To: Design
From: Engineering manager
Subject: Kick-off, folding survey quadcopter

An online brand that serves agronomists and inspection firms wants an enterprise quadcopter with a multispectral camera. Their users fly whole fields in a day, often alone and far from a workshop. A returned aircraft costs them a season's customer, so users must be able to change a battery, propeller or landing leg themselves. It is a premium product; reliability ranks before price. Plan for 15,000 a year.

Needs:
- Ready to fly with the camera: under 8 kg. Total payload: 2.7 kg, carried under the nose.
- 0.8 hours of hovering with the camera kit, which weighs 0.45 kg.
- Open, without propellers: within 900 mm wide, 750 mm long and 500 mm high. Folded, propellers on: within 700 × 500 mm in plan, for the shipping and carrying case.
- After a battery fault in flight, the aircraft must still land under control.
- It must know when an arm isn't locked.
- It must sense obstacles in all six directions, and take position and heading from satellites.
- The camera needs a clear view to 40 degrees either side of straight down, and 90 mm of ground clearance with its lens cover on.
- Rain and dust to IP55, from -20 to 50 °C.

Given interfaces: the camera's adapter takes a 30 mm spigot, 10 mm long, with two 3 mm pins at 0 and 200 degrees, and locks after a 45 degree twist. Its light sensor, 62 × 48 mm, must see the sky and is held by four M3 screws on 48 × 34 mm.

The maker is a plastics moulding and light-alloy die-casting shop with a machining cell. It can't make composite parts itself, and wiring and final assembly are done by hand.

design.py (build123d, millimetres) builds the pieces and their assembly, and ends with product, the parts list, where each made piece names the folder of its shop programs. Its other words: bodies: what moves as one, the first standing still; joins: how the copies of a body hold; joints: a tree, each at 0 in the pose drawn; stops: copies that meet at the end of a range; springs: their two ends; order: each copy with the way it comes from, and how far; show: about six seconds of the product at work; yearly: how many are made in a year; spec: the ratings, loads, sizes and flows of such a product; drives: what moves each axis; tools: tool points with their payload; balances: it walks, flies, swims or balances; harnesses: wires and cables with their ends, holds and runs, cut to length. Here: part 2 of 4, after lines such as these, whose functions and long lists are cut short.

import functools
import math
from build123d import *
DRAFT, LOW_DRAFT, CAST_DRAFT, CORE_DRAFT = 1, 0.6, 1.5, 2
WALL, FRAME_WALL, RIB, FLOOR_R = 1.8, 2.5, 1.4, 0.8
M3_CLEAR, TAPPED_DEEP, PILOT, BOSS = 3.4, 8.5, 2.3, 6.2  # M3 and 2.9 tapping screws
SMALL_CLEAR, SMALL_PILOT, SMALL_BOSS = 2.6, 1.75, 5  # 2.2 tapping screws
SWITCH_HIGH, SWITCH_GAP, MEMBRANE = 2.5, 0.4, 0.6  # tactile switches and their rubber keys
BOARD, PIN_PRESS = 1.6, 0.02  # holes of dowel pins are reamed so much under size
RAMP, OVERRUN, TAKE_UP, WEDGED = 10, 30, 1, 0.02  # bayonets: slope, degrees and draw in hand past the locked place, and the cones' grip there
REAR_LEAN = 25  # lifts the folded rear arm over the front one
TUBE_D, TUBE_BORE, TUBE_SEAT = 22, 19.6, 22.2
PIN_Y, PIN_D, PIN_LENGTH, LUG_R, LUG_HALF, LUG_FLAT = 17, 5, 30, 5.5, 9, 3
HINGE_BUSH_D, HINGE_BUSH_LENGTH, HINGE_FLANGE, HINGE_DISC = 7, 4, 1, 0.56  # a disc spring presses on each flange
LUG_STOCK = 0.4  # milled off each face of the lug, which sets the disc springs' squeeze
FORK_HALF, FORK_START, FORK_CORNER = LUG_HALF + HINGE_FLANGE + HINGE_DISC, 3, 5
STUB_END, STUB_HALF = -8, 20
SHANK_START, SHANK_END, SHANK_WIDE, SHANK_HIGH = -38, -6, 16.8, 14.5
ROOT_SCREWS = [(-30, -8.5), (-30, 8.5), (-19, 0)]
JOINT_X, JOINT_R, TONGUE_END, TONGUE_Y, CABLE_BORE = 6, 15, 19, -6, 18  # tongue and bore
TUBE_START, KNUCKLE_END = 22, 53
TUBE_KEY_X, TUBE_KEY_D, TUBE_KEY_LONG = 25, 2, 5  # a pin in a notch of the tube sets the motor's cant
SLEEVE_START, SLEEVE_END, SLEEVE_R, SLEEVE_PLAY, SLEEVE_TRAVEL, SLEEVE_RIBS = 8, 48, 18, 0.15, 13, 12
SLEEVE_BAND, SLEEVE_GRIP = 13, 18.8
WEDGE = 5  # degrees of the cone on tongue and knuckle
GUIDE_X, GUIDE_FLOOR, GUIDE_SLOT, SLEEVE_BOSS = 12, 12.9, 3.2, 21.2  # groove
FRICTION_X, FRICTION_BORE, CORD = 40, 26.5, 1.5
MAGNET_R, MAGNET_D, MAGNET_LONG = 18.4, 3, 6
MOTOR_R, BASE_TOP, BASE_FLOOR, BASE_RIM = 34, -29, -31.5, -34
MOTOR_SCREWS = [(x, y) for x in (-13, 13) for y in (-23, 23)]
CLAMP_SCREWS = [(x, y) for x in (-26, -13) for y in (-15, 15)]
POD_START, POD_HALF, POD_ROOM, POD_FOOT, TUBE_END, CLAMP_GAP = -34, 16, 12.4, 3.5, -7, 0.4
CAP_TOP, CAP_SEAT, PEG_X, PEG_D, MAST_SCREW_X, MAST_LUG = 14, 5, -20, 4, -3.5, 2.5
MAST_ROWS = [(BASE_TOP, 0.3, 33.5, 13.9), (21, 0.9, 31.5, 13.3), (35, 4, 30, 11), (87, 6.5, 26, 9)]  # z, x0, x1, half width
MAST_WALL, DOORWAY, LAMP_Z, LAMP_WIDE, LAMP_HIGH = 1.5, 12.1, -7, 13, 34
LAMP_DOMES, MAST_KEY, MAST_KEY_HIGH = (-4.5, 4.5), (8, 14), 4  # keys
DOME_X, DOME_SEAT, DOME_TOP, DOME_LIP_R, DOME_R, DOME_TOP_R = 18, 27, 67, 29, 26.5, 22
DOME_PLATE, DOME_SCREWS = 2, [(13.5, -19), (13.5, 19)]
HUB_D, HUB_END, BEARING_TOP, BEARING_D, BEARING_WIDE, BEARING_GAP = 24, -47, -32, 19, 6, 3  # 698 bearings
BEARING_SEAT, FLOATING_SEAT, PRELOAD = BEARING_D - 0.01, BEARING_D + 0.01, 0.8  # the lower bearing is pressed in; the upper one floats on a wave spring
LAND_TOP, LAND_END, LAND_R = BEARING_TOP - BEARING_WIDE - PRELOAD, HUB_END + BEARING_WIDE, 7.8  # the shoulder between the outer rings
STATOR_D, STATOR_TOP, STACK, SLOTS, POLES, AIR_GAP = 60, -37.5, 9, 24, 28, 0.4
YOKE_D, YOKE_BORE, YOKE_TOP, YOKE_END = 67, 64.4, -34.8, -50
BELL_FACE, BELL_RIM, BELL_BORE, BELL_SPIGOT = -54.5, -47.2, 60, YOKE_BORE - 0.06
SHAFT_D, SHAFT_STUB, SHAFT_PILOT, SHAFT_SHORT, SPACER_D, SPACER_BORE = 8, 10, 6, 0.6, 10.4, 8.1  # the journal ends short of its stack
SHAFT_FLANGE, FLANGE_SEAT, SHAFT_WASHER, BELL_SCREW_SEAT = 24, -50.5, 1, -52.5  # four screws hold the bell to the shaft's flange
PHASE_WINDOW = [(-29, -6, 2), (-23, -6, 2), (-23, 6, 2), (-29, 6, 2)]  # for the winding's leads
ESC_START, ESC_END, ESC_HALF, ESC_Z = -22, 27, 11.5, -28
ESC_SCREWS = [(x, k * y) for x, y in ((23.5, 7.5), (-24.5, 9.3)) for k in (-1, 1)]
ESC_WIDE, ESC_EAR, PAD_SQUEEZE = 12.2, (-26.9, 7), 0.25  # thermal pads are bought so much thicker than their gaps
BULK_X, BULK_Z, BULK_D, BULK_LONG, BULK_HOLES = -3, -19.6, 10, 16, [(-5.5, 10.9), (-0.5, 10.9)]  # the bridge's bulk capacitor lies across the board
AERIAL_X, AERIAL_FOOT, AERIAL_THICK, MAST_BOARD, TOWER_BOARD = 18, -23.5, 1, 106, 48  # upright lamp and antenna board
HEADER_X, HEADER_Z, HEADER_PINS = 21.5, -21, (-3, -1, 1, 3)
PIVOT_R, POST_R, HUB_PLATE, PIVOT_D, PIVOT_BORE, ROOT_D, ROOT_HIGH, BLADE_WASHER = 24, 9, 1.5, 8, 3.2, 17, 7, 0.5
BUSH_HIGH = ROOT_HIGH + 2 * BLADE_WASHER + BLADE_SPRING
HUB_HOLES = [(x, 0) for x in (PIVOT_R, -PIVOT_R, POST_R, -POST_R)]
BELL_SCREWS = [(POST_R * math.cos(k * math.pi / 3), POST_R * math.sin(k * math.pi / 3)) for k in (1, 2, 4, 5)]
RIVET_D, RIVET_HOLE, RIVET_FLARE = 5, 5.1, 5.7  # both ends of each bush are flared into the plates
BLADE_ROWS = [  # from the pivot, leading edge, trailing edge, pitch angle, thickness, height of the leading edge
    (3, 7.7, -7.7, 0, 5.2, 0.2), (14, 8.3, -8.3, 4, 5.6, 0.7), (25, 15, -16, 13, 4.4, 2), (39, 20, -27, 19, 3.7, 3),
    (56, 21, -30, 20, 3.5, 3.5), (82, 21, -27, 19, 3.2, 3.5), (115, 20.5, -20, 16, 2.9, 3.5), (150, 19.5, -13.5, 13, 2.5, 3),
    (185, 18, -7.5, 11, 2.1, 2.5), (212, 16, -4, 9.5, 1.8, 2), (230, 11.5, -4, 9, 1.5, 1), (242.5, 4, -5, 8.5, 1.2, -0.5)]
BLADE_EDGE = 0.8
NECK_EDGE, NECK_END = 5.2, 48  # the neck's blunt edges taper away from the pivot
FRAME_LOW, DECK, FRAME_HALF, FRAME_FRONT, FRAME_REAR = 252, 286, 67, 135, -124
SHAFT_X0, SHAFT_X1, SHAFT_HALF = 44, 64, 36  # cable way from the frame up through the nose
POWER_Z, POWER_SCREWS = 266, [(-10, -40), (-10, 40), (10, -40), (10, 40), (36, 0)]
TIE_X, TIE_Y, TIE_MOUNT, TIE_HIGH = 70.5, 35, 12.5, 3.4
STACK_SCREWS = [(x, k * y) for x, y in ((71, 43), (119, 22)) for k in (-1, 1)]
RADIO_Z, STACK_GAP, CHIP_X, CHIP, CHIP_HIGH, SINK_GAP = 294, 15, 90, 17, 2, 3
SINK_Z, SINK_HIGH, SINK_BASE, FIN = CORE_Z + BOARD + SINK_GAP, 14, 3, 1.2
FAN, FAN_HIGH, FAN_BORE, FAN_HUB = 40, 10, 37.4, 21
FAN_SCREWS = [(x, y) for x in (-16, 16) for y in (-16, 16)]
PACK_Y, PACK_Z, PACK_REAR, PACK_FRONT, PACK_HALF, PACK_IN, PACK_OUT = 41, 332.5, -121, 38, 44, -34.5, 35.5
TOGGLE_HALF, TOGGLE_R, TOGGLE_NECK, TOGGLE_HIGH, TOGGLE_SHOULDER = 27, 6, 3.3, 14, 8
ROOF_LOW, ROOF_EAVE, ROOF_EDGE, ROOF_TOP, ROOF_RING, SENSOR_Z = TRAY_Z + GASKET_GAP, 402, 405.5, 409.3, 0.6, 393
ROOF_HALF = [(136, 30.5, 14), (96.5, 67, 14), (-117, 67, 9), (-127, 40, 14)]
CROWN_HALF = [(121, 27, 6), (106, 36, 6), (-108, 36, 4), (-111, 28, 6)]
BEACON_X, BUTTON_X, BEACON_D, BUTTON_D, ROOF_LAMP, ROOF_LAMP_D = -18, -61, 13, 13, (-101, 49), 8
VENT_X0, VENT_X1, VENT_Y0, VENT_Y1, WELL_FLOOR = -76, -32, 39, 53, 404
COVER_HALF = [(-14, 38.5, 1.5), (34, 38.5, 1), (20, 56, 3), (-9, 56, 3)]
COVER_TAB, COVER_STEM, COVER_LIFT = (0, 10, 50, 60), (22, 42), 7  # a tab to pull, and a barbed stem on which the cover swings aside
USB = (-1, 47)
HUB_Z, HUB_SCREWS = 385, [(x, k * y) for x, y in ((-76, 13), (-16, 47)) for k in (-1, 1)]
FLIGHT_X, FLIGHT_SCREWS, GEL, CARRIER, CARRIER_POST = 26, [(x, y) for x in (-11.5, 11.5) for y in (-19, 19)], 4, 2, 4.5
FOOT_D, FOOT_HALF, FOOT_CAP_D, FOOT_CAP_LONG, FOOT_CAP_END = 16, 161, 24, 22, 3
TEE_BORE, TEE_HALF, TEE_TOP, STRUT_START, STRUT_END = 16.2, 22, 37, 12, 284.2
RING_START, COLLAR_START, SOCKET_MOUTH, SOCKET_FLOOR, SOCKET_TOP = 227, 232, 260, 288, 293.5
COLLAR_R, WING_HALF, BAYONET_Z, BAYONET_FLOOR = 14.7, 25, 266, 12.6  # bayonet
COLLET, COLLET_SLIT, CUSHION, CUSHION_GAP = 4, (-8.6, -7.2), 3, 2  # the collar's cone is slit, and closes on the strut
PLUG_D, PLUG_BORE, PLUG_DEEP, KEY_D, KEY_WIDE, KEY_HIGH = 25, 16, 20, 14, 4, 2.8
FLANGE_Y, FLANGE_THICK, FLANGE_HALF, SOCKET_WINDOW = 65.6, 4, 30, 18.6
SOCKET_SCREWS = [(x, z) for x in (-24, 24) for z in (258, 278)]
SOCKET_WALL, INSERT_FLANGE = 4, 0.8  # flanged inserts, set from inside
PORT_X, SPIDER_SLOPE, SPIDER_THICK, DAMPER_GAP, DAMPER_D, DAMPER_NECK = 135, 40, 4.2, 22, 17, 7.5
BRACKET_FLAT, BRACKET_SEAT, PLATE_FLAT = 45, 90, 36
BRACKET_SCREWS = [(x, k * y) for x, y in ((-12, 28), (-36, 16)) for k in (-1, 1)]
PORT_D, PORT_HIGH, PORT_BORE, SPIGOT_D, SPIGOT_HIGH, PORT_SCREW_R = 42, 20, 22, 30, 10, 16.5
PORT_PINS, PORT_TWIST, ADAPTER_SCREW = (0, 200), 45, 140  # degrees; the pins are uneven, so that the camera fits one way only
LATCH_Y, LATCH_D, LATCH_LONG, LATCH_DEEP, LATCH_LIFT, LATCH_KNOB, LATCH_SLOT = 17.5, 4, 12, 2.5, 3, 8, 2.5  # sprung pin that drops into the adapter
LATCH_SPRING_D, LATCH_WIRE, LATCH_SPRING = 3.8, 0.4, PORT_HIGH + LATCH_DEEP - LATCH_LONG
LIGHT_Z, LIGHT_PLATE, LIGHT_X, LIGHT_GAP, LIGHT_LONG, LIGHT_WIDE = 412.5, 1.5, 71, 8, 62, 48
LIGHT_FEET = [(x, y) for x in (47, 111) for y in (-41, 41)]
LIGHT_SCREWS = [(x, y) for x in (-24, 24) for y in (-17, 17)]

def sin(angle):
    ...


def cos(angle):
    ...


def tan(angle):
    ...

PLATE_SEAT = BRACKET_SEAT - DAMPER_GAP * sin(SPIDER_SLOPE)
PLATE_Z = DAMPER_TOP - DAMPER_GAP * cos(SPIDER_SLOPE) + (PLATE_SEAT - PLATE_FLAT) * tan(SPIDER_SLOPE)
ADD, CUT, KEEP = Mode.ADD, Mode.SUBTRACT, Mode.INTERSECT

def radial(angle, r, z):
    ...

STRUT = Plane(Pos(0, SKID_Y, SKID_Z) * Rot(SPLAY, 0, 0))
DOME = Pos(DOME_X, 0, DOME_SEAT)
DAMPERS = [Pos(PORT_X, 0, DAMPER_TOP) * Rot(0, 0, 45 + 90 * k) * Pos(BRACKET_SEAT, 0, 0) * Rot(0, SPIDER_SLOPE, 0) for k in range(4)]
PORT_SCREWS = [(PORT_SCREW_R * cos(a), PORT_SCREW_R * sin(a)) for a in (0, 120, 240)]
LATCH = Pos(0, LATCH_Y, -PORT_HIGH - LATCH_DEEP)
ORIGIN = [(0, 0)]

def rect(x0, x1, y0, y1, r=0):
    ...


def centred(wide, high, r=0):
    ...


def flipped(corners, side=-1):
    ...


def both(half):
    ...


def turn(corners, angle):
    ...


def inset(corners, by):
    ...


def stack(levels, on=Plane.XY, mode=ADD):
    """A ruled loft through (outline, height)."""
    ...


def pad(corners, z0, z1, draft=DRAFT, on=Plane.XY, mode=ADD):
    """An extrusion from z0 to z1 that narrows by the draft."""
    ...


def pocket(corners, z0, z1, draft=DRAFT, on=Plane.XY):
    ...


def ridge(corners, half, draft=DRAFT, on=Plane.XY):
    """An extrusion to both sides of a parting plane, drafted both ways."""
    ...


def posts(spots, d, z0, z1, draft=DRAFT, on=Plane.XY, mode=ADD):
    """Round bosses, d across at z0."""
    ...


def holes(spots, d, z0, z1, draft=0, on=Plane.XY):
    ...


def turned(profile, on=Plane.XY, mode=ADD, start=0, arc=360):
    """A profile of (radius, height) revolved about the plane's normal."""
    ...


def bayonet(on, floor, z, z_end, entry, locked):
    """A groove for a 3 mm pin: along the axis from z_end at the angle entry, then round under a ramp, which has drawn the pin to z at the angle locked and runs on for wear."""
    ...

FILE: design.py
def make_port_cover():
    rise = (ROOF_TOP - ROOF_EDGE) / (ROOF_HALF[1][1] - 6 - CROWN_HALF[1][1])
    barb = WELL_FLOOR - 1.4 - COVER_LIFT
    with BuildPart() as cover:
        pad(inset(COVER_HALF, 0.3), WELL_FLOOR, ROOF_TOP + 1, 0)
        pocket([(36, ROOF_TOP + 0.4), (60, ROOF_TOP + 0.4 - 24 * rise), (60, 415), (36, 415)], -20, 40, 0, Plane.YZ)
        pad(rect(USB[0] - 7.2, USB[0] + 7.2, USB[1] - 4.2, USB[1] + 4.2, 2.2), WELL_FLOOR, WELL_FLOOR - 2.5, 0)  # plug, 0.4 over its hole
        pad(rect(*COVER_TAB[:3], COVER_HALF[-1][1] - 0.3), WELL_FLOOR, ROOF_TOP - WALL, 0)
        pad(rect(*COVER_TAB, 2), ROOF_TOP - WALL, ROOF_TOP, 0)
        turned([(0, WELL_FLOOR), (1.2, WELL_FLOOR), (1.2, barb), (1.7, barb), (1, barb - 3), (0, barb - 3)], Plane(Pos(*COVER_STEM)))
    return cover.part


def make_other_port_cover():
    with BuildPart() as cover:
        add(mirror(make_port_cover(), Plane.XZ, mode=Mode.PRIVATE))
    return cover.part


def make_power_button():
    stem, skin = HUB_Z + BOARD + SWITCH_HIGH + SWITCH_GAP - (ROOF_TOP - WALL), MEMBRANE - 1
    with BuildPart() as button:
        turned([(0, WALL + 1), (BUTTON_D / 2, WALL + 1, 0.6), (BUTTON_D / 2, skin), (10.5, skin), (10.5, 0), (12.5, 0), (12.5, -1), (2.6, -1, 0.6), (2, stem), (0, stem)])
    return button.part


def make_beacon_lens():
    r = BEACON_D / 2
    with BuildPart() as lens:
        turned([(0, 5), (r, 5, 4), (r + 0.1, 1), (r + 2, 1), (r + 2, 0), (r, 0), (r, -WALL), (r - 1.4, -WALL), (r - 1.6, 2.4, 0.3), (r - 2.4, 3), (0, -WALL)])  # the cone inside spreads the beam
    return lens.part


def make_lamp_window():
    r = ROOF_LAMP_D / 2
    with BuildPart() as lens:
        turned([(0, 2), (r + 1, 2, 1), (r + 1, 0), (r, 0), (r, -1.5), (0, -1.5)])
    return lens.part


def carrier_casting():
    with BuildPart() as carrier:
        pad(centred(31, 46, 4), 0, CARRIER, CORE_DRAFT)
        posts(FLIGHT_SCREWS, 4.8, CARRIER, CARRIER_POST, 3)
    return carrier.part


def make_inertial_carrier():
    with BuildPart() as carrier:
        add(carrier_casting())
        holes(FLIGHT_SCREWS, 2, 0, CARRIER_POST)
    return carrier.part


def heat_sink_section():
    fins = [(-19, -13), *[(y - FIN / 2, y + FIN / 2) for y in (-9, -4.5, 0, 4.5, 9)], (13, 19)]
    comb = [p for y0, y1 in fins for p in ((y0, SINK_BASE), (y0, SINK_HIGH), (y1, SINK_HIGH), (y1, SINK_BASE))]
    return [(-19, 0), *comb[1:-1], (19, 0)]


def make_heat_sink():
    with BuildPart() as sink:
        pad(heat_sink_section(), -FAN / 2, FAN / 2, 0, Plane.YZ)
        holes(FAN_SCREWS, 3, 0, SINK_HIGH)
    return sink.part


# ---------------------------------------------------------------- arm hinge

def seat_r(x):
    """The taper that guides the lock sleeve."""
    return JOINT_R - (x - JOINT_X) * tan(DRAFT)


def wedge_r(x):
    """The cone on which the sleeve wedges tongue and knuckle together."""
    return seat_r(TONGUE_END) + (TONGUE_END - x) * tan(WEDGE)


def hinge_planes(lean):
    """Square to the arm, and square to the pin."""
    return Plane(Rot(lean, 0, 0) * Plane.YZ.location), Plane(Rot(lean, 0, 0))


def root_casting(lean):
    across, plan = hinge_planes(lean)
    top = PIN_Y + LUG_R
    with BuildPart() as fork:
        pad([(SHANK_END, 6), (LUG_R, 6.4, 1), (LUG_R, top, LUG_R - 0.1), (SHANK_END, top + 0.3)], -16, 16, 0, plan)
        pad(rect(0, 30, -15.3, 15.3), SHANK_END, JOINT_X, CAST_DRAFT, across, KEEP)
        pad(rect(6, top + 0.3, -15.3, 15.3), SHANK_END, STUB_END + 0.1, 3, across)  # ties the fork's two lugs
    with BuildPart() as tongue:
        posts(ORIGIN, 2 * wedge_r(JOINT_X), JOINT_X, TONGUE_END, WEDGE, across)
        pad(rect(-20, TONGUE_Y, -20, 20), JOINT_X, TONGUE_END, 3, across, KEEP)
    with BuildPart() as root:
        pad(centred(2 * SHANK_WIDE, 2 * SHANK_HIGH + 2.2, 3), SHANK_END, SHANK_START, DRAFT, Plane.YZ)
        posts(ORIGIN, 2 * JOINT_R + 2.8, SHANK_END, JOINT_X, CAST_DRAFT, across)
        add([fork.part, tongue.part])
        pocket(centred(27.6, 21.6, 5), SHANK_START, SHANK_END - 3, CORE_DRAFT, Plane.YZ)
        holes(ORIGIN, CABLE_BORE, SHANK_END - 3, TONGUE_END, -CORE_DRAFT, across)
        pocket(rect(FORK_START + 0.8, 30, 0.8 - FORK_HALF, FORK_HALF - 0.8, FORK_CORNER - 0.8), SHANK_END, JOINT_X + 1, -CORE_DRAFT, across)
    return root.part


def make_hinge_root(lean=0):
    across, plan = hinge_planes(lean)
    with BuildPart() as root:
        add(root_casting(lean))
        for side in (-1, 1):
            pocket(rect(SHANK_START - 1, STUB_END + 0.3, -30, 30), side * SHANK_HIGH, side * 30, 0)
        holes(ROOT_SCREWS, 3, -SHANK_HIGH, SHANK_HIGH)
        pocket(rect(FORK_START, 30, -FORK_HALF, FORK_HALF, FORK_CORNER), SHANK_END, JOINT_X + 1, 0, across)
        holes([(0, PIN_Y)], PIN_D - PIN_PRESS, -20, 20, 0, plan)
    return root.part


def make_left_hinge_root():
    return make_hinge_root(-REAR_LEAN)


def make_right_hinge_root():
    return make_hinge_root(REAR_LEAN)


def knuckle_casting():
    nose, groove, bore, cast = KNUCKLE_END - 4, 1.05, CABLE_BORE / 2, LUG_HALF + LUG_STOCK
    crown = [(3.7, PIN_Y + 3.7), (LUG_FLAT / 2, PIN_Y + 4), (LUG_FLAT / 2, PIN_Y + LUG_R), (-LUG_FLAT / 2, PIN_Y + LUG_R)]  # the flat takes the gate
    with BuildPart() as knuckle:
        turned([(bore + 0.5, JOINT_X), *[(wedge_r(x), x) for x in (JOINT_X, TONGUE_END)], (seat_r(FRICTION_X), FRICTION_X - groove - 0.1), (FRICTION_BORE / 2, FRICTION_X - groove + 0.1),
                (FRICTION_BORE / 2, FRICTION_X + groove - 0.1), (seat_r(FRICTION_X), FRICTION_X + groove + 0.1), (seat_r(nose), nose), (12.8, KNUCKLE_END),
                (TUBE_SEAT / 2 - 0.25, KNUCKLE_END), (TUBE_SEAT / 2 - 1.2, TUBE_START + 0.4), (bore - 0.2, TUBE_START + 0.4)], Plane.YZ)
        turned([(0, -cast), (LUG_R - 0.25, -cast), (LUG_R, 0), (LUG_R - 0.25, cast), (0, cast)], Plane(Pos(0, PIN_Y, 0)))
        ridge([(SLEEVE_START - TAKE_UP, 9.8), (SLEEVE_START - TAKE_UP, PIN_Y - 0.5), *crown, (-1, PIN_Y - 4.7), (JOINT_X - 1, 9.8)], LUG_HALF - 0.5, CORE_DRAFT)
        for side in (-1, 1):
            holes([(0, PIN_Y)], HINGE_BUSH_D - 1, side * cast, 0, 4)
        pocket(rect(-20, TONGUE_Y + 0.2, -20, 20), JOINT_X, TONGUE_END + 0.2, 3, Plane.YZ)
        bayonet(Plane.YZ, GUIDE_FLOOR, GUIDE_X, GUIDE_X + SLEEVE_TRAVEL, 0, 90)
    return knuckle.part


def make_knuckle():
    with BuildPart() as knuckle:
        add(knuckle_casting())
        holes(ORIGIN, TUBE_SEAT, KNUCKLE_END, TUBE_START, 0, Plane.YZ)
        for side in (-1, 1):
            holes([(0, PIN_Y)], 2 * LUG_R, side * LUG_HALF, side * FORK_HALF)
        holes([(0, PIN_Y)], HINGE_BUSH_D, -LUG_HALF, LUG_HALF)
        holes([(TUBE_KEY_X, 0)], TUBE_KEY_D - PIN_PRESS, 10, 20, 0, Plane.XZ)
    return knuckle.part


def sleeve_moulding():
    mouth = wedge_r(SLEEVE_START)
    with BuildPart() as bore:
        posts(ORIGIN, 2 * (seat_r(SLEEVE_START) + SLEEVE_PLAY), SLEEVE_START, SLEEVE_END, DRAFT, Plane.YZ)
        posts(ORIGIN, 2 * (mouth - WEDGED), SLEEVE_START, TONGUE_END, WEDGE, Plane.YZ)
        posts(ORIGIN, 2 * mouth + 0.5, SLEEVE_START, SLEEVE_START + 1, 45, Plane.YZ)
    with BuildPart() as sleeve:
        turned([(0, SLEEVE_START), (SLEEVE_R, SLEEVE_START), (SLEEVE_R - 0.6, SLEEVE_END - 4, 4), (SLEEVE_R - 2, SLEEVE_END), (0, SLEEVE_END)], Plane.YZ)
        grip = [p for k in range(SLEEVE_RIBS) for p in turn([(16, -3.4), (SLEEVE_GRIP, -2.2, 0.6), (SLEEVE_GRIP, 2.2, 0.6), (16, 3.4)], 360 * k / SLEEVE_RIBS)]
        pad(grip, SLEEVE_START, SLEEVE_END - SLEEVE_BAND, LOW_DRAFT, Plane.YZ)
        for angle in (90, 180):  # bosses of the guide screw and the magnet
            pad(turn([(14, -6), (SLEEVE_BOSS, -3.8, 1), (SLEEVE_BOSS, 3.8, 1), (14, 6)], angle), SLEEVE_START, GUIDE_X + 4.5, DRAFT, Plane.YZ)
        add(bore.part, mode=CUT)
        holes([(-MAGNET_R, 0)], MAGNET_D + 0.15, SLEEVE_START, SLEEVE_START + MAGNET_LONG, 0, Plane.YZ)
    return sleeve.part


def make_lock_sleeve():
    with BuildPart() as sleeve:
        add(sleeve_moulding())
        holes([(GUIDE_X, 0)], 3, 10, 25)
    return sleeve.part


# ---------------------------------------------------------------- pod, antennas and motor

def pod_room():
    with BuildPart() as room:
        pad(both([(3, POD_ROOM + 0.2), (POD_START + 6.5, POD_ROOM + 0.2, 1), (POD_START + 2.6, 8, 1)]), BASE_TOP, -8, CORE_DRAFT)
        holes(ORIGIN, TUBE_D + 4.4, POD_START, 5, 0, Plane.YZ)
    return room.part


def mast_keys(play=0):
    """Two keys on the pod's cheeks hold the mast's foot against a knock."""
    with BuildPart() as keys:
        for side in (-1, 1):
            pad(flipped(inset(rect(*MAST_KEY, 12, 15), -play), side), BASE_TOP, BASE_TOP + MAST_KEY_HIGH + play, 3)
    return keys.part


def pod_casting():
    body = both([(0, POD_HALF), (POD_START + 4, POD_HALF, 2), (POD_START, 9, 2)])
    with BuildPart() as cheeks:
        for side in (-1, 1):
            pad(flipped(rect(-4, 21, 14.1, 16.9, 1), side), BASE_TOP, -9, CAST_DRAFT)
        pocket([(9, -8), (22, -26), (22, -8)], -20, 20, 0, Plane.XZ)
    with BuildPart() as pod:
        pad(body, BASE_TOP, -CLAMP_GAP)
        posts(CLAMP_SCREWS, 6.6, -CLAMP_GAP, BASE_TOP, -DRAFT)
        add([cheeks.part, mast_keys()])
        for x, y in MOTOR_SCREWS:
            pad(flipped([(x - 6, 15), (x + 6, 15), (x + 3.4, abs(y) + 3.8, 3), (x - 3.4, abs(y) + 3.8, 3)], 1 if y > 0 else -1), BASE_TOP, BASE_TOP + POD_FOOT, 3)
        add(pod_room(), mode=CUT)
        holes(ORIGIN, TUBE_D, POD_START - 1, TUBE_END, 0, Plane.YZ)
        pocket(rect(TUBE_END - 1.5, 3, -9.8, 9.8), 0, -15, CORE_DRAFT)  # cable way; the tube stops on its two edges
        holes(MOTOR_SCREWS, M3_CLEAR, BASE_TOP, BASE_TOP + POD_FOOT, -CORE_DRAFT)
    return pod.part


def make_pod():
    with BuildPart() as pod:
        add(pod_casting())
        holes(CLAMP_SCREWS, 3, 0, -CLAMP_GAP - TAPPED_DEEP)
    return pod.part


def cap_bore(more=0):
    seat, passage = TUBE_D / 2 + more, 8.6 + more
    return [(0, POD_START - 3), (seat, POD_START - 3), (seat, TUBE_END + more), (passage, TUBE_END + more + 0.3), (passage, 1), (0, 1)]


def cap_casting():
    with BuildPart() as cap:
        turned([(0, POD_START - 2), (CAP_TOP - 0.3, POD_START - 1.2), (CAP_TOP - 0.3, -2), (0, -2)], Plane.YZ)
        pocket(centred(90, 40), CLAMP_GAP, -20, 0)
        pad(rect(TUBE_END - 1.5, 0, -13.9, 13.9, 1), CLAMP_GAP, 7, CAST_DRAFT)
        pad(rect(TUBE_END - 1.4, -0.1, -7, 7, 1), CLAMP_GAP, CAP_TOP, CAST_DRAFT)
        for x in sorted({x for x, _ in CLAMP_SCREWS}):
            pad(rect(x - 4.6, x + 4.6, -19.6, 19.6, 4.4), CLAMP_GAP, CAP_SEAT + 4, CAST_DRAFT)
        holes(CLAMP_SCREWS, 6, CAP_SEAT, CAP_TOP, -3)
        holes(CLAMP_SCREWS, M3_CLEAR, CAP_SEAT, 0, -3)
        turned(cap_bore(), Plane.YZ, CUT)
        posts([(PEG_X, 0)], PEG_D, TUBE_D / 2 + 0.5, TUBE_BORE / 2, 3)  # keys the pod's cant to the tube
    return cap.part


def make_clamp_cap():
    with BuildPart() as cap:
        add(cap_casting())
        holes([(MAST_SCREW_X, 0)], 3, 0, CAP_TOP)
    return cap.part


def mast_outline(x0, x1, half):
    bevel = 0.42 * half
    return both([(x1, half - bevel, 2.5), (x1 - 0.7 * bevel, half, 2.5), (x0, half, 2.5)])


def tower_rows():
    z, x0, x1, half = MAST_ROWS[0]
    grown = (DOME_SEAT - z) * tan(LOW_DRAFT)
    return [(z, x0 + grown, x1, half - 0.1), (DOME_SEAT, x0, x1 + grown, half - 0.1 + grown)]


def lamp_plane(rows):
    """On the outboard face of a mast or tower."""
    (z0, _, x0, _), (z1, _, x1, _) = rows[:2]
    return Plane((x0 + (x1 - x0) * (LAMP_Z - z0) / (z1 - z0), 0, LAMP_Z), (0, 1, 0), (z1 - z0, 0, x0 - x1))


def mast_openings(rows):
    """The doorway to the pod, the notches for its keys, and the lamp's window."""
    add(mast_keys(0.2), mode=CUT)
    pocket(rect(-3, 5, -DOORWAY, DOORWAY), BASE_TOP, CAP_TOP, 3)
    pocket(centred(LAMP_WIDE - 1.6, LAMP_HIGH - 1.6, 2), 0.5, -MAST_WALL - 0.5, 3, lamp_plane(rows))


def mast_room(wall=MAST_WALL):
    return [(inset(mast_outline(*row), wall), z - wall * (z == MAST_ROWS[-1][0])) for z, *row in MAST_ROWS]


def make_mast():
    ceiling, tip = MAST_ROWS[-1][0] - MAST_WALL, AERIAL_FOOT + MAST_BOARD
    jaw = [(5, ceiling), (4.5, tip - 8), (3, tip - 8), (AERIAL_THICK / 2 + 0.06, tip - 4), (AERIAL_THICK / 2, tip + 1)]
    with BuildPart() as forks:  # take the antenna board's tip
        for y in (-4, 4):
            pad(rect(AERIAL_X - 6, AERIAL_X + 7, y - 0.7, y + 0.7), ceiling, tip - 8, LOW_DRAFT)
        pad([(AERIAL_X + AERIAL_THICK / 2 + k * x, z) for k in (1, -1) for x, z in jaw[::k]], -5, 5, 0, Plane.XZ, KEEP)
    with BuildPart() as mast:
        stack([(mast_outline(*row), z) for z, *row in MAST_ROWS])
        fillet(mast.edges().group_by(Axis.Z)[-1], 1.5)
        pad(both([(2, 7), (MAST_SCREW_X - 4, 4.5, 3)]), CAP_TOP, CAP_TOP + MAST_LUG)
        stack(mast_room(), mode=CUT)
        add(forks.part)
        mast_openings(MAST_ROWS)
        holes([(MAST_SCREW_X, 0)], M3_CLEAR, CAP_TOP, CAP_TOP + MAST_LUG)
    return mast.part


def make_tower():
    rows, screw = tower_rows(), [(MAST_SCREW_X, 0)]
    with BuildPart() as tower:
        stack([(mast_outline(*row), z) for z, *row in rows])
        posts([(DOME_X, 0)], 2 * DOME_R + 1, DOME_SEAT, DOME_SEAT - DOME_PLATE)
        pad(both([(2, 4.5), (MAST_SCREW_X - 4.5, 4.5, 4.4)]), CAP_TOP, DOME_SEAT - 1, -DRAFT)
        stack([(inset(mast_outline(*row), MAST_WALL), z) for z, *row in rows], mode=CUT)
        mast_openings(rows)
        holes(screw, 6.1, CAP_TOP + MAST_LUG, DOME_SEAT, -DRAFT)
        holes(screw, M3_CLEAR, CAP_TOP, DOME_SEAT)
        holes(DOME_SCREWS, SMALL_CLEAR, 0, -DOME_PLATE, 0, Plane(DOME))
    return tower.part


def make_antenna_cap():
    high, rebate = DOME_TOP - DOME_SEAT, DOME_R + 0.9
    with BuildPart() as room:
        turned([(0, 0), (DOME_R - 1.2, 0), (DOME_TOP_R - 1.4, high - MAST_WALL, 1.6), (0, high - MAST_WALL)])
        holes(DOME_SCREWS, SMALL_BOSS - 0.6, 0, high, -LOW_DRAFT)
    with BuildPart() as dome:
        turned([(0, high), (DOME_TOP_R, high, 3), (DOME_R, 3.5, 1), (DOME_LIP_R - 0.2, 1.5, 1), (DOME_LIP_R, -3), (rebate + 0.1, -3), (rebate, 0), (0, 0)])
        for angle in range(45, 360, 90):
            pad(turn(rect(rebate + 0.2, DOME_LIP_R + 1.2, -1.6, 1.6, 0.7), angle), -3, 2, 3)
        holes(ORIGIN, 2 * DOME_TOP_R - 9, high, high - 0.4, 60)
        add(room.part, mode=CUT)
        holes(DOME_SCREWS, SMALL_PILOT, 0, 8)
        pocket(rect(-3.2, 3.2, DOME_R - 3, DOME_R + 0.6), 0, 0.6, 10)  # clears the tower's gate
    return dome.part


def make_lamp_lens():
    with BuildPart() as lens:
        pad(centred(LAMP_WIDE, LAMP_HIGH, 2.8), 0, 1.1, 5)
        pad(centred(LAMP_WIDE - 1.9, LAMP_HIGH - 1.9, 1.9), 0, -1.2, 3)
        for y, r in (*[(y, 4) for y in LAMP_DOMES], (12.5, 3)):
            turned([(0, 1.1), (r, 1.1), (r - 1.6, 2.1, 3), (0, 2.1)], Plane(Pos(0, y, 0)))
    return lens.part


def lead_recesses():
    """Room under the speed controller's soldered leads and the mast's gate"""
    with BuildPart() as room:
        for shape in (rect(PHASE_X - 2.2, PHASE_X + 2.2, -10, 10, 2), rect(SUPPLY_X - 4.6, SUPPLY_X + 3.2, -5.2, 11, 2), rect(AERIAL_X - 5, AERIAL_X + 4, 9, 14.6, 1),
                      rect(BULK_X - 4.5, BULK_X + 4.5, 6, 12.6, 1.5), rect(HEADER_X - 1.6, HEADER_X + 1.6, -4.6, 4.6, 1)):
            pad(shape, BASE_TOP, BASE_TOP - 1, 10)
    return room.part


def base_casting():
    windows = [[(-8, 18, 1.5), (-1.2, 18, 1.5), (-1.2, 31, 1.5), (-10, 29.4, 1.5), (-8, 24, 2)], [(-25.5, 17.6, 1), (-17, 17.6, 1), (-18.2, 25.4, 1)]]
    with BuildPart() as base:
        turned([(BEARING_D / 2 - 0.3, BASE_TOP), (MOTOR_R, BASE_TOP), (MOTOR_R, BASE_FLOOR), (MOTOR_R - 0.15, BASE_RIM), (MOTOR_R - 2.2, BASE_RIM), (MOTOR_R - 2.4, BASE_FLOOR, 0.5),
                (HUB_D / 2 + 1.5, BASE_FLOOR, 1), (HUB_D / 2 + 1.2, STATOR_TOP - 0.4), (HUB_D / 2 + 0.6, STATOR_TOP - 0.4), (HUB_D / 2 + 0.3, HUB_END), (BEARING_D / 2 - 0.3, HUB_END), (BEARING_D / 2 - 0.5, LAND_END - 0.4),
                (LAND_R + 0.2, LAND_END - 0.4), (LAND_R, LAND_TOP + 0.4), (BEARING_D / 2 - 0.7, LAND_TOP + 0.4)])
        posts(MOTOR_SCREWS, 7, BASE_FLOOR, BASE_RIM + 0.5, 3)
        posts(ESC_SCREWS, 4.6, BASE_TOP, ESC_Z, 3)
        for shape in windows:
            for side in (-1, 1):
                for angle in (0, 180):
                    pocket(turn(flipped(shape, side), angle), BASE_FLOOR, BASE_TOP, 3)
        add(lead_recesses(), mode=CUT)
        pocket(PHASE_WINDOW, BASE_FLOOR, BASE_TOP, 3)
    return base.part

def make_motor_base():
    with BuildPart() as base:
        add(base_casting())
        turned([(0, LAND_TOP), (FLOATING_SEAT / 2, LAND_TOP), (FLOATING_SEAT / 2, BASE_TOP - 0.4), (FLOATING_SEAT / 2 + 0.4, BASE_TOP), (0, BASE_TOP)], mode=CUT)
        turned([(0, LAND_END), (BEARING_SEAT / 2, LAND_END), (BEARING_SEAT / 2, HUB_END + 0.4), (BEARING_SEAT / 2 + 0.4, HUB_END), (HUB_D / 2 - 0.5, HUB_END), (HUB_D / 2, HUB_END + 0.5),
                (HUB_D / 2, STATOR_TOP), (15, STATOR_TOP), (15, HUB_END - 2), (0, HUB_END - 2)], mode=CUT)
        holes(MOTOR_SCREWS, 3, BASE_TOP, BASE_RIM - 1)
        holes(ESC_SCREWS, 2, ESC_Z, BASE_RIM)
    return base.part


def bell_casting():
    window = [(13.5, -4, 1.5), (25, -10.6, 2), (28.4, 0, 20), (25, 10.6, 2), (13.5, 4, 1.5)]
    with BuildPart() as bell:
        turned([(SHAFT_STUB / 2 - 0.7, BELL_FACE), (YOKE_D / 2, BELL_FACE), (YOKE_D / 2 - 0.2, YOKE_END + 0.4), (YOKE_BORE / 2 + 0.5, YOKE_END + 0.4), (YOKE_BORE / 2 + 0.3, BELL_RIM),
                (BELL_BORE / 2 + 0.2, BELL_RIM), (BELL_BORE / 2, YOKE_END, 0.8), (SHAFT_STUB / 2 - 0.4, YOKE_END)])
        for k in range(6):
            pocket(turn(window, 30 + 60 * k), YOKE_END, BELL_FACE, 4)
        holes(BELL_SCREWS, 6, BELL_SCREW_SEAT, BELL_FACE, -3)
        holes(BELL_SCREWS, M3_CLEAR, BELL_SCREW_SEAT, YOKE_END, -3)
    return bell.part


def bell_bore():
    """The seat of the shaft's flange and stub, from above."""
    seat, r = SHAFT_FLANGE / 2 + 0.3, SHAFT_STUB / 2
    return [(seat, YOKE_END), (seat, FLANGE_SEAT), (r + 0.4, FLANGE_SEAT), (r, FLANGE_SEAT - 0.4), (r, BELL_FACE)]


def make_bell():
    spigot = BELL_SPIGOT / 2
    with BuildPart() as bell:
        add(bell_casting())
        turned([(20, BELL_RIM), (spigot - 0.4, BELL_RIM), (spigot, BELL_RIM - 0.4), (spigot, YOKE_END), (36, YOKE_END), (36, BELL_RIM + 2), (20, BELL_RIM + 2)], mode=CUT)
        turned([(0, YOKE_END), *bell_bore(), (0, BELL_FACE)], mode=CUT)
        holes(HUB_HOLES, 3, BELL_FACE, YOKE_END)
    return bell.part


def shaft_profile():
    """From the upper end down: journal, flange, stub for the bell, and the pilot that centres the propeller."""
    r, stub, pilot, top, end = SHAFT_D / 2, SHAFT_STUB / 2 + 0.02, SHAFT_PILOT / 2 - 0.03, BEARING_TOP - SHAFT_SHORT, BELL_FACE - HUB_PLATE - 0.5
    return [(r - 0.3, top), (r, top - 0.3), (r, HUB_END), (SPACER_D / 2, HUB_END), (SPACER_D / 2, HUB_END - 0.5), (SHAFT_FLANGE / 2, HUB_END - 0.5), (SHAFT_FLANGE / 2, FLANGE_SEAT),
            (stub, FLANGE_SEAT), (stub, BELL_FACE + 0.6), (stub - 0.3, BELL_FACE + 0.3), (pilot, BELL_FACE + 0.3), (pilot, end + 0.4), (pilot - 0.4, end)]


def make_motor_shaft():
    profile = shaft_profile()
    with BuildPart() as shaft:
        turned([(0, profile[0][1]), *profile, (0, profile[-1][1])])
        holes(ORIGIN, 3, BEARING_TOP, profile[0][1] - TAPPED_DEEP)
        holes(BELL_SCREWS, 3, FLANGE_SEAT, HUB_END)
        holes(HUB_HOLES[2:], M3_CLEAR, FLANGE_SEAT, HUB_END)  # clear the tips of two propeller screws
    return shaft.part


def make_ring(outside, bore, high):
    with BuildPart() as ring:
        with BuildSketch():
            Circle(outside / 2)
            Circle(bore / 2, mode=CUT)
        extrude(amount=high)
    return ring.part


def make_bearing_spacer():  # between the inner rings, so that the shaft's screw doesn't load the balls
    return make_ring(SPACER_D, SPACER_BORE, BEARING_GAP)


# ---------------------------------------------------------------- propeller

def hub_plate_outline():
    return centred(2 * PIVOT_R + ROOT_D + 1, ROOT_D + 1, ROOT_D / 2)


def make_hub_plate():
    with BuildPart() as plate:
        pad(hub_plate_outline(), 0, HUB_PLATE, 0)
        holes(HUB_HOLES, RIVET_HOLE, 0, HUB_PLATE)
        holes(HUB_HOLES, RIVET_FLARE, HUB_PLATE, HUB_PLATE / 2, 45)
        holes(ORIGIN, SHAFT_PILOT, 0, HUB_PLATE)
    return plate.part


def bush_end(flared):
    """From a shoulder outward. Setting the end also swells it into its hole."""
    if flared:
        return [(PIVOT_D / 2, 0), (RIVET_HOLE / 2, 0), (RIVET_HOLE / 2, HUB_PLATE - (RIVET_FLARE - RIVET_HOLE) / 2), (RIVET_FLARE / 2, HUB_PLATE)]
    return [(PIVOT_D / 2, 0), (RIVET_D / 2, 0), (RIVET_D / 2, HUB_PLATE + 0.17)]


def make_pivot_bush(flared=True):
    end = [*bush_end(flared), (PIVOT_BORE / 2, bush_end(flared)[-1][1])]
    with BuildPart() as bush:
        turned([*[(r, -z) for r, z in end[::-1]], *[(r, BUSH_HIGH + z) for r, z in end]])
    return bush.part


def aerofoil(row, hand):
    """Points of the upper and the lower face, each from the leading edge back."""
    x, lead, trail, pitch, thick, high = row
    chord, edge, faces = lead - trail, BLADE_EDGE + (NECK_EDGE - BLADE_EDGE) * cos(90 * min(x / NECK_END, 1)) ** 2, ([], [])
    for t, full in ((0, 0), (0.1, 0.7), (0.3, 1), (0.65, 0.65), (1, 0)):
        middle = high - t * chord * tan(pitch) + 0.14 * chord * t * (1 - t) * min(pitch / 8, 1)
        for face, way in zip(faces, (1, -1)):
            face.append(Vector(x, hand * (lead - t * chord), middle + way * (edge + (thick - edge) * full) / 2))
    return faces


def make_blade(hand=1):
    sections = []
    for row in BLADE_ROWS:
        upper, lower = aerofoil(row, hand)
        sections.append(Face(Wire([Edge.make_spline(upper), Edge.make_line(upper[-1], lower[-1]), Edge.make_spline(lower[::-1]), Edge.make_line(lower[0], upper[0])])))
    with BuildPart() as blade:
        loft(sections)
        turned([(0, -ROOT_HIGH / 2), (ROOT_D / 2 - 0.15, -ROOT_HIGH / 2), (ROOT_D / 2, 0), (ROOT_D / 2 - 0.15, ROOT_HIGH / 2), (0, ROOT_HIGH / 2)], start=180)
        holes(ORIGIN, PIVOT_D + 0.2, -ROOT_HIGH / 2, ROOT_HIGH / 2)
    return blade.part


def make_clockwise_blade():
    return make_blade(-1)


# ---------------------------------------------------------------- skids

PLUMB = STRUT.location.inverse()  # the airframe's axes, seen from the strut
FLANGE = Plane(PLUMB * Plane.XZ.offset(-FLANGE_Y - FLANGE_THICK).location)
BAYONET_PIN = Plane(Pos(0, 0, BAYONET_Z) * Plane.XZ.location)


def socket_r(z):
    return COLLAR_R - (z - SOCKET_MOUTH) * tan(COLLET)


def socket_casting():
    with BuildPart() as socket:
        ridge(rect(FLANGE_Y, FLANGE_Y + FLANGE_THICK, FRAME_LOW + 0.3, DECK - 2), FLANGE_HALF, DRAFT, Plane(PLUMB * Plane.YZ.location))
        turned([(0, SOCKET_MOUTH), (16.9, SOCKET_MOUTH), (18, SOCKET_TOP - 0.5, 4), (0, SOCKET_TOP)], start=90)
        turned([(0, SOCKET_MOUTH - 10), (COLLAR_R + 1, SOCKET_MOUTH - 10), (COLLAR_R + 0.4, SOCKET_MOUTH), (socket_r(SOCKET_MOUTH + 0.6), SOCKET_MOUTH + 0.6),
                (socket_r(SOCKET_FLOOR), SOCKET_FLOOR, 0.5), (0, SOCKET_FLOOR)], mode=CUT, start=90)
        pocket(centred(KEY_D + 2, KEY_WIDE + 0.4, 0.8), SOCKET_FLOOR, SOCKET_FLOOR + KEY_HIGH + 0.3, 3)
    return socket.part


def make_skid_socket():
    with BuildPart() as socket:
        add(socket_casting())
        holes(SOCKET_SCREWS, M3_CLEAR, -1, FLANGE_THICK + 1, 0, FLANGE)
        holes(ORIGIN, 3 - PIN_PRESS, 10, 20, 0, BAYONET_PIN)
    return socket.part


def collar_bore():
    """Clear of the strut under the wings, and drawn shut on it inside the cone."""
    r = TUBE_D / 2 - WEDGED / 2
    return [(r + 0.4, COLLAR_START), (r, SOCKET_MOUTH), (r, STRUT_END - CUSHION_GAP)]


def make_skid_collar():
    top, neck = STRUT_END - CUSHION_GAP, SOCKET_MOUTH - 1.5 * TAKE_UP
    grooves = [p for z in (250, 253, 256) for p in ((COLLAR_R, z - 0.6), (COLLAR_R - 0.5, z), (COLLAR_R, z + 0.6))]
    with BuildPart() as collar:
        turned([(0, COLLAR_START), (COLLAR_R - 0.9, COLLAR_START), (COLLAR_R, COLLAR_START + 3), *grooves,
                *[(socket_r(z) + WEDGED, z) for z in (neck, top - 0.3)], (socket_r(top) - 0.3, top), (0, top)])
        for side in (0, 180):
            ridge([(12, COLLAR_START + 1), (WING_HALF, COLLAR_START + 1, 2), (WING_HALF, COLLAR_START + 13, 3), (12, COLLAR_START + 17)], 2.1, 3, Plane(Rot(0, 0, side) * Plane.XZ.location))
        turned([(0, COLLAR_START), *collar_bore(), (0, top)], mode=CUT)
        bayonet(Plane.XY, BAYONET_FLOOR, BAYONET_Z, top, 0, -90)
        pocket(rect(*COLLET_SLIT, COLLAR_START - 1, top + 1), 5, COLLAR_R, -DRAFT, Plane.XZ)
    return collar.part


def make_strut_ring():
    high = COLLAR_START - RING_START
    with BuildPart() as ring:
        turned([(TUBE_SEAT / 2, 0), (12.8, 0), (13.6, high), (TUBE_SEAT / 2 + 0.06, high)])
    return ring.part


def plug_profile():
    """From the key down."""
    spigot = TUBE_BORE / 2 - 0.1
    return [(KEY_D / 2 - 0.4, SOCKET_FLOOR + KEY_HIGH), (KEY_D / 2, SOCKET_FLOOR + KEY_HIGH - 0.4), (KEY_D / 2, SOCKET_FLOOR), (PLUG_D / 2 - 0.5, SOCKET_FLOOR), (PLUG_D / 2, SOCKET_FLOOR - 0.5),
            (PLUG_D / 2, STRUT_END), (spigot, STRUT_END), (spigot, STRUT_END - PLUG_DEEP + 0.6), (spigot - 0.6, STRUT_END - PLUG_DEEP)]


def make_strut_plug():
    profile = plug_profile()
    with BuildPart() as plug:
        turned([(0, profile[0][1]), *profile, (0, profile[-1][1])])
        holes(ORIGIN, PLUG_BORE, STRUT_END - PLUG_DEEP, STRUT_END - 1)
        for side in (-1, 1):
            pocket(flipped(rect(-KEY_D, KEY_D, KEY_WIDE / 2, KEY_D), side), SOCKET_FLOOR, SOCKET_TOP, 0)
    return plug.part


def make_skid_tee():
    bore = TEE_BORE / 2
    with BuildPart() as tee:
        turned([(0, -TEE_HALF), (9.8, -TEE_HALF), (10.8, -10, 30), (10.8, 10, 30), (9.8, TEE_HALF), (0, TEE_HALF)], Plane.YZ, start=-90)
        turned([(0, 0), (9.6, 0), (13.4, STRUT_START - 2, 8), (13.2, TEE_TOP - 1), (12.6, TEE_TOP), (0, TEE_TOP)])
        turned([(0, -TEE_HALF), (bore + 0.2, -TEE_HALF), (bore, 0), (bore + 0.2, TEE_HALF), (0, TEE_HALF)], Plane.YZ, CUT, -90)
        holes(ORIGIN, TUBE_SEAT - 0.1, STRUT_START, TEE_TOP, -LOW_DRAFT)
        holes(ORIGIN, 13, STRUT_START, 2, DRAFT)
    return tee.part


def make_foot_cap():
    r = FOOT_CAP_D / 2
    ribs = [p for z in (5.5, 10.5) for p in ((r, z - 1), (r - 1, z - 0.5), (r - 1, z + 0.5), (r, z + 1))]
    with BuildPart() as cap:
        turned([(0, 0), (r - 2, 0), (r, 2), *ribs, (r, 15), (r - 2, FOOT_CAP_LONG), (FOOT_D / 2, FOOT_CAP_LONG), (FOOT_D / 2, FOOT_CAP_END), (0, FOOT_CAP_END)])
    return cap.part


# ---------------------------------------------------------------- payload mount

def pyramid(flat, top, mode=ADD):
    """A flat top with four faces that fall away along the diagonals."""
    fall = 60
    stack([(turn(centred(2 * half, 2 * half), 45), z) for half, z in ((flat, top), (flat + fall / tan(SPIDER_SLOPE), top - fall))], mode=mode)


def spider(flat, seat, webs):
    """Four sloping arms with a pad for a damper each; seat is the pad's distance from the middle."""
    leg = [(8, -3.4, 2), (seat - 12, -3.4, 3), (seat - 5, -9.7, 5), (seat + 8.7, -9.7, 7)]
    low = -SPIDER_THICK - (seat + 9 - flat) * tan(SPIDER_SLOPE)
    with BuildPart() as part:
        for shape in ([p for k in range(4) for p in turn(both(leg), 45 + 90 * k)], *webs):
            pad(shape, 1, low, LOW_DRAFT)
        pyramid(flat, 0, KEEP)
        pyramid(flat, -SPIDER_THICK, CUT)
    return part.part


def damper_eyes(top, along):
    """The eyes' upper faces in a spider whose top lies at that height; along: how far up the damper's axis they lie."""
    return [Plane(Pos(-PORT_X, 0, -top) * at).offset(along) for at in DAMPERS]


BRACKET_EYES, PLATE_EYES = damper_eyes(FRAME_LOW, SPIDER_THICK * cos(SPIDER_SLOPE)), damper_eyes(PLATE_Z, -DAMPER_GAP)


def with_eyes(casting, eyes):
    with BuildPart() as part:
        add(casting)
        for eye in eyes:
            holes(ORIGIN, DAMPER_NECK, 1, -SPIDER_THICK, 0, eye)
    return part.part


def bracket_casting():
    eye = BRACKET_SEAT + SPIDER_THICK * cos(SPIDER_SLOPE) * sin(SPIDER_SLOPE) / 2
    with BuildPart() as bracket:
        add(spider(BRACKET_FLAT, eye, [both([(-6, 34, 4), (-22, 34, 4), (-42, 19, 4)]), rect(25, 31, -28, 28), rect(-8, 27, 21, 27), rect(-8, 27, -27, -21)]))
        pocket(both([(-17, 13, 3), (-37, 8, 3)]), -SPIDER_THICK, 0)
        holes(BRACKET_SCREWS, M3_CLEAR, 0, -SPIDER_THICK, -CORE_DRAFT)
    return bracket.part


def make_payload_bracket():
    return with_eyes(bracket_casting(), BRACKET_EYES)


def plate_casting():
    eye = PLATE_SEAT - SPIDER_THICK * cos(SPIDER_SLOPE) * sin(SPIDER_SLOPE) / 2
    with BuildPart() as plate:
        add(spider(PLATE_FLAT, eye, [centred(PORT_D + 3, PORT_D + 3, 18)]))
        holes(ORIGIN, PORT_BORE - 2, 0, -SPIDER_THICK, -CORE_DRAFT)
        holes(PORT_SCREWS, M3_CLEAR, 0, -SPIDER_THICK, -CORE_DRAFT)
    return plate.part


def make_payload_plate():
    return with_eyes(plate_casting(), PLATE_EYES)


def port_profile():
    """From the spigot's end up."""
    end, r = -PORT_HIGH - SPIGOT_HIGH, SPIGOT_D / 2
    return [(r - 1, end), (r, end + 1), (r, -PORT_HIGH), (PORT_D / 2 - 0.8, -PORT_HIGH), (PORT_D / 2, 0.8 - PORT_HIGH), (PORT_D / 2, 0)]


def make_payload_port():
    with BuildPart() as port:
        turned([(PORT_BORE / 2, -PORT_HIGH - SPIGOT_HIGH), *port_profile(), (PORT_BORE / 2, 0)])
        holes(PORT_SCREWS, 3, 0, -TAPPED_DEEP)
        for angle in PORT_PINS:
            holes(ORIGIN, 3 - PIN_PRESS, 0, SPIGOT_D, 0, Plane(radial(angle, 0, -PORT_HIGH - SPIGOT_HIGH / 2)))
        holes([(0, LATCH_Y)], LATCH_D, 0, -PORT_HIGH)
        pocket(rect(-LATCH_SLOT / 2, LATCH_SLOT / 2, LATCH_KNOB - 1, LATCH_KNOB + LATCH_LIFT + 1, LATCH_SLOT / 2), 0, -5, 0, Plane(LATCH * Plane.XZ.location))
    return port.part


def lock_pin_profile():
    """From the tip up."""
    r = LATCH_D / 2 - 0.04
    return [(r - 0.4, 0), (r, 0.4), (r, LATCH_LONG)]


def make_port_lock_pin():
    with BuildPart() as pin:
        turned([(0, 0), *lock_pin_profile(), (0, LATCH_LONG)])
        holes([(0, LATCH_KNOB)], 2, -LATCH_D, LATCH_D, 0, Plane.XZ)
    return pin.part


def make_port_lock_spring():
    return make_ring(LATCH_SPRING_D, LATCH_SPRING_D - 2 * LATCH_WIRE, LATCH_SPRING)


def light_bracket_outline():
    (x0, _), (x1, y) = LIGHT_FEET[0], LIGHT_FEET[-1]
    return both([(x1 - 7, y - 13, 4), (x1 + 5, y - 7, 3), (x1 + 5, y + 5, 4), (x0 - 6, y + 5, 4)])


def light_bracket_holes():
    return [*LIGHT_FEET, *[(LIGHT_X + x, y) for x, y in LIGHT_SCREWS]]


def make_light_sensor_bracket():
    with BuildPart() as bracket:
        pad(light_bracket_outline(), 0, LIGHT_PLATE, 0)
        holes(light_bracket_holes(), M3_CLEAR, 0, LIGHT_PLATE)
    return bracket.part


# ---------------------------------------------------------------- circuit boards

VOLTS = 44.76
PHASE_X, PHASE_Y, SUPPLY_X, AERIAL_SOCKET = -14, 7.8, 12.5, 33
PHASE_HOLES, SUPPLY_HOLES = [(PHASE_X, k * PHASE_Y) for k in (-1, 0, 1)], [(SUPPLY_X, -3), (SUPPLY_X, 3)]
POWER_HALF, ARM_PLUG_Y, INLET_X, INLET_Y, BELLY_SOCKETS, FLIGHT_FEED = 30, 27.5, 54.5, 14.5, (10, -10, 0), (42.3, -13.7)
COAX_X, COAX_SOCKETS, RADIO_SOCKET = 69.5, (-23, 23, 28.5, -28.5, 34, -34), (86, 44.6)
MAIN_SOCKET, UPLINK_SOCKET, FAN_SOCKET, NOSE_SOCKETS = (70.5, -29.5), (70.5, 29.5), (84, -28), [(103, 31), (103, -31), (117, -5), (117, 5)]
HUB_SOCKET, HUB_KEY_SOCKET, FLIGHT_SOCKET = (2, 14), (2, -14), (0, -17.5)
ROOF_SOCKETS = [(2, 31), (2, -31), (-60, 30), (-60, -30), (-82, 36), (-82, -36), (-9, 31), (-9, -31), (-67, 13), (-72, 25), (-72, -25), (-73, 0)]
PHASES, FAN_NETS, BUS_LINK, PAYLOAD_LINK = "UVW", ("+FAN", "FAN_RETURN"), ("+12V", "GND", "CANH", "CANL"), ("+PORT", "GND", "CANH", "CANL")
MAIN_LINK = ("+12V", *BUS_LINK[:2], *BUS_LINK[1:], *[f"DOWN{n}_{pole}" for n in (1, 2, 3) for pole in "PN"])
KEY_LINK = ("KEY", "GND")
FLIGHT_LINK = ("+FLIGHT", *BUS_LINK[1:], *KEY_LINK)
HEADER_HOLES = [(HEADER_Z - AERIAL_FOOT, y) for y in HEADER_PINS]
STACK_OUTLINE = both([(124, 25, 2), (98, 48, 2), (66, 48, 2)])
BOARDS = {  # outline, screw holes, their size, thickness
    "esc": (both([(ESC_END, ESC_HALF, 2), (3, ESC_HALF, 1), (0, ESC_WIDE, 1), (ESC_EAR[0], ESC_WIDE, 2), (*ESC_EAR, 2), (ESC_START, ESC_EAR[1], 1)]), ESC_SCREWS, 2.2, BOARD),
    "mast": (both([(MAST_BOARD, 5.5, 1), (45, 9, 1), (0, 9, 1)]), [], 0, AERIAL_THICK),
    "tower": (rect(0, TOWER_BOARD, -9, 9, 1), [], 0, AERIAL_THICK),
    "power": (both([(SHAFT_X1, 20, 2), (POWER_HALF, 20, 1), (POWER_HALF, 46.5, 1), (-POWER_HALF, 46.5, 1)]), POWER_SCREWS, 3.2, BOARD),
    "radio": (STACK_OUTLINE, STACK_SCREWS, 3.2, BOARD),
    "vision": (STACK_OUTLINE, [*STACK_SCREWS, *[(CHIP_X + x, y) for x, y in FAN_SCREWS]], 3.2, BOARD),
    "hub": (both([(-6, 4, 2), (7, 4, 1), (7, 53, 2), (VENT_X1 + 1, 53, 1), (VENT_X1 + 1, VENT_Y0 - 0.6, 1), (VENT_X0 - 1, VENT_Y0 - 0.6, 1), (VENT_X0 - 1, 53, 1),
                  (-105, 53, 1), (-105, 42, 1), (-86, 42, 2)]), HUB_SCREWS, 2.4, BOARD),
    "flight": (centred(30, 45, 2), FLIGHT_SCREWS, 2.2, BOARD),
    "battery": (rect(2.6 - PACK_HALF, PACK_HALF - 2.6, PACK_IN + WALL + 0.1, 26, 1), [], 0, BOARD)}


def sensor_nets(name):
    return "+3V3", f"{name}_P", f"{name}_N", "GND"


def arm_nets(n):
    return "CANH", "CANL", "+3V3", f"LOCK{n}", "GND"


def battery_nets(n):
    return f"SCL{n}", "KEY", f"SDA{n}"


def video_link(name):
    return *BUS_LINK, f"{name}_P", f"{name}_N"


def make_board(kind):
    shape, spots, d, thick = BOARDS[kind]
    with BuildPart() as board:
        pad(shape, 0, thick, 0)
        if spots:
            holes(spots, d, 0, thick)
        if kind in ("esc", "mast", "tower"):
            holes([(HEADER_X, y) for y in HEADER_PINS] if kind == "esc" else HEADER_HOLES, 0.8, 0, thick)
        if kind == "esc":
            holes(PHASE_HOLES, 1.4, 0, thick)
            holes(SUPPLY_HOLES, 1.7, 0, thick)
            holes(BULK_HOLES, 0.8, 0, thick)
    return board.part


# ---------------------------------------------------------------- bought parts

def hex_socket(flats, top, deep):
    pocket([p for k in range(6) for p in turn([(flats / 2 / cos(30), 0)], 60 * k)], top, top - deep, 0)


@functools.cache
def make_button_screw(length):  # ISO 7380, M3
    with BuildPart() as screw:
        turned([(0, -length), (1.15, -length), (1.5, 0.36 - length), (1.5, 0), (2.85, 0), (2.85, 0.25), (2.3, 1.2, 1.5), (1.2, 1.65), (0, 1.65)])
        hex_socket(2, 1.65, 1.1)
    return screw.part


@functools.cache
def make_cap_screw(d, length):  # ISO 4762
    head, flats = {2: (1.9, 1.5), 3: (2.75, 2.5)}[d]
    with BuildPart() as screw:
        turned([(0, -length), (0.38 * d, -length), (d / 2, 0.12 * d - length), (d / 2, 0), (head, 0), (head, 0.9 * d), (head - 0.08 * d, d), (0, d)])
        hex_socket(flats, d, 0.55 * d)
    return screw.part


@functools.cache
def make_tapping_screw(d, length):
    with BuildPart() as screw:
        turned([(0, -length), (0.1 * d, -length), (d / 2, 0.8 * d - length), (d / 2, 0), (0.95 * d, 0), (0.95 * d, 0.48 * d), (0.62 * d, 0.83 * d), (0, 0.83 * d)])
        for angle in (0, 90):
            pocket(turn(centred(d, 0.22 * d), angle), 0.35 * d, d, 0)
    return screw.part


@functools.cache
def make_set_screw(length):  # ISO 4026, M3
    with BuildPart() as screw:
        turned([(0, -length), (1.15, -length), (1.5, 0.36 - length), (1.5, 0), (0, 0)])
        hex_socket(1.5, 0, 2.3)
    return screw.part


def make_shoulder_screw():
    with BuildPart() as screw:
        turned([(0, -7), (1.5, -7), (1.5, -1.5), (1.1, -1.5), (1.1, 0), (2, 0), (2, TOGGLE_SHOULDER), (3.5, TOGGLE_SHOULDER), (3.5, TOGGLE_SHOULDER + 3), (0, TOGGLE_SHOULDER + 3)])
        hex_socket(2, TOGGLE_SHOULDER + 3, 1.5)
    return screw.part


def make_pin(d, length):
    with BuildPart() as pin:
        posts(ORIGIN, d, 0, length, 0)
        chamfer(pin.edges().filter_by(GeomType.CIRCLE), 0.1 * d)
    return pin.part


def make_insert(length):
    return make_ring(4, 3, -length)


def make_flanged_insert():
    with BuildPart() as insert:
        turned([(1.5, -SOCKET_WALL), (2, -SOCKET_WALL), (2, 0), (3.2, 0), (3.2, INSERT_FLANGE), (1.5, INSERT_FLANGE)])
    return insert.part


def make_o_ring(bore):
    with BuildPart() as ring:
        Torus((bore + CORD) / 2, CORD / 2)
    return ring.part


def make_wave_spring(bore, outside, sheet, high):  # three waves, drawn at its working height
    wave = (high - sheet) / 2
    rims = [Edge.make_spline([(d / 2 * cos(a), d / 2 * sin(a), wave + wave * cos(3 * a)) for a in range(0, 360, 10)], periodic=True) for d in (bore, outside)]
    with BuildPart() as washer:
        extrude(Face.make_surface_from_curves(*rims), sheet, dir=(0, 0, 1))
    return washer.part


def make_disc_spring(outside, bore, sheet, high):  # DIN 2093, drawn as fitted
    with BuildPart() as disc:
        turned([(outside / 2, 0), (outside / 2, sheet), (bore / 2, high), (bore / 2, high - sheet)])
    return disc.part


def make_hinge_bush():
    r, bore = HINGE_BUSH_D / 2, PIN_D / 2 + 0.025
    with BuildPart() as bush:
        turned([(bore, -HINGE_BUSH_LENGTH), (r - 0.3, -HINGE_BUSH_LENGTH), (r, 0.5 - HINGE_BUSH_LENGTH), (r, 0), (5.5, 0), (5.5, HINGE_FLANGE), (bore, HINGE_FLANGE)])
    return bush.part


def make_tie_mount():
    with BuildPart() as mount:
        pad(centred(TIE_MOUNT, TIE_MOUNT, 1), 0, 1, 0)
        pad(centred(6, 4), 1, TIE_HIGH, 0)
        pocket(centred(3.2, 4), 1, TIE_HIGH - 0.9, 0)
    return mount.part


def make_grommet():
    with BuildPart() as grommet:
        turned([(4.5, -1.5), (7.5, -1.5, 0.7), (7.5, 0), (6, 0), (6, FRAME_WALL), (7.5, FRAME_WALL), (7.5, FRAME_WALL + 1.5, 0.7), (4.5, FRAME_WALL + 1.5)])
    return grommet.part


def make_phase_grommet():
    lip = 0.8
    with BuildPart() as grommet:
        pad(PHASE_WINDOW, BASE_FLOOR, BASE_TOP, 0)
        for z, side in ((BASE_TOP, 1), (BASE_FLOOR, -1)):
            pad(inset(PHASE_WINDOW, -lip), z, z + side * lip, 0)
        pocket(inset(PHASE_WINDOW, lip), BASE_FLOOR - lip, BASE_TOP + lip, 0)
    return grommet.part
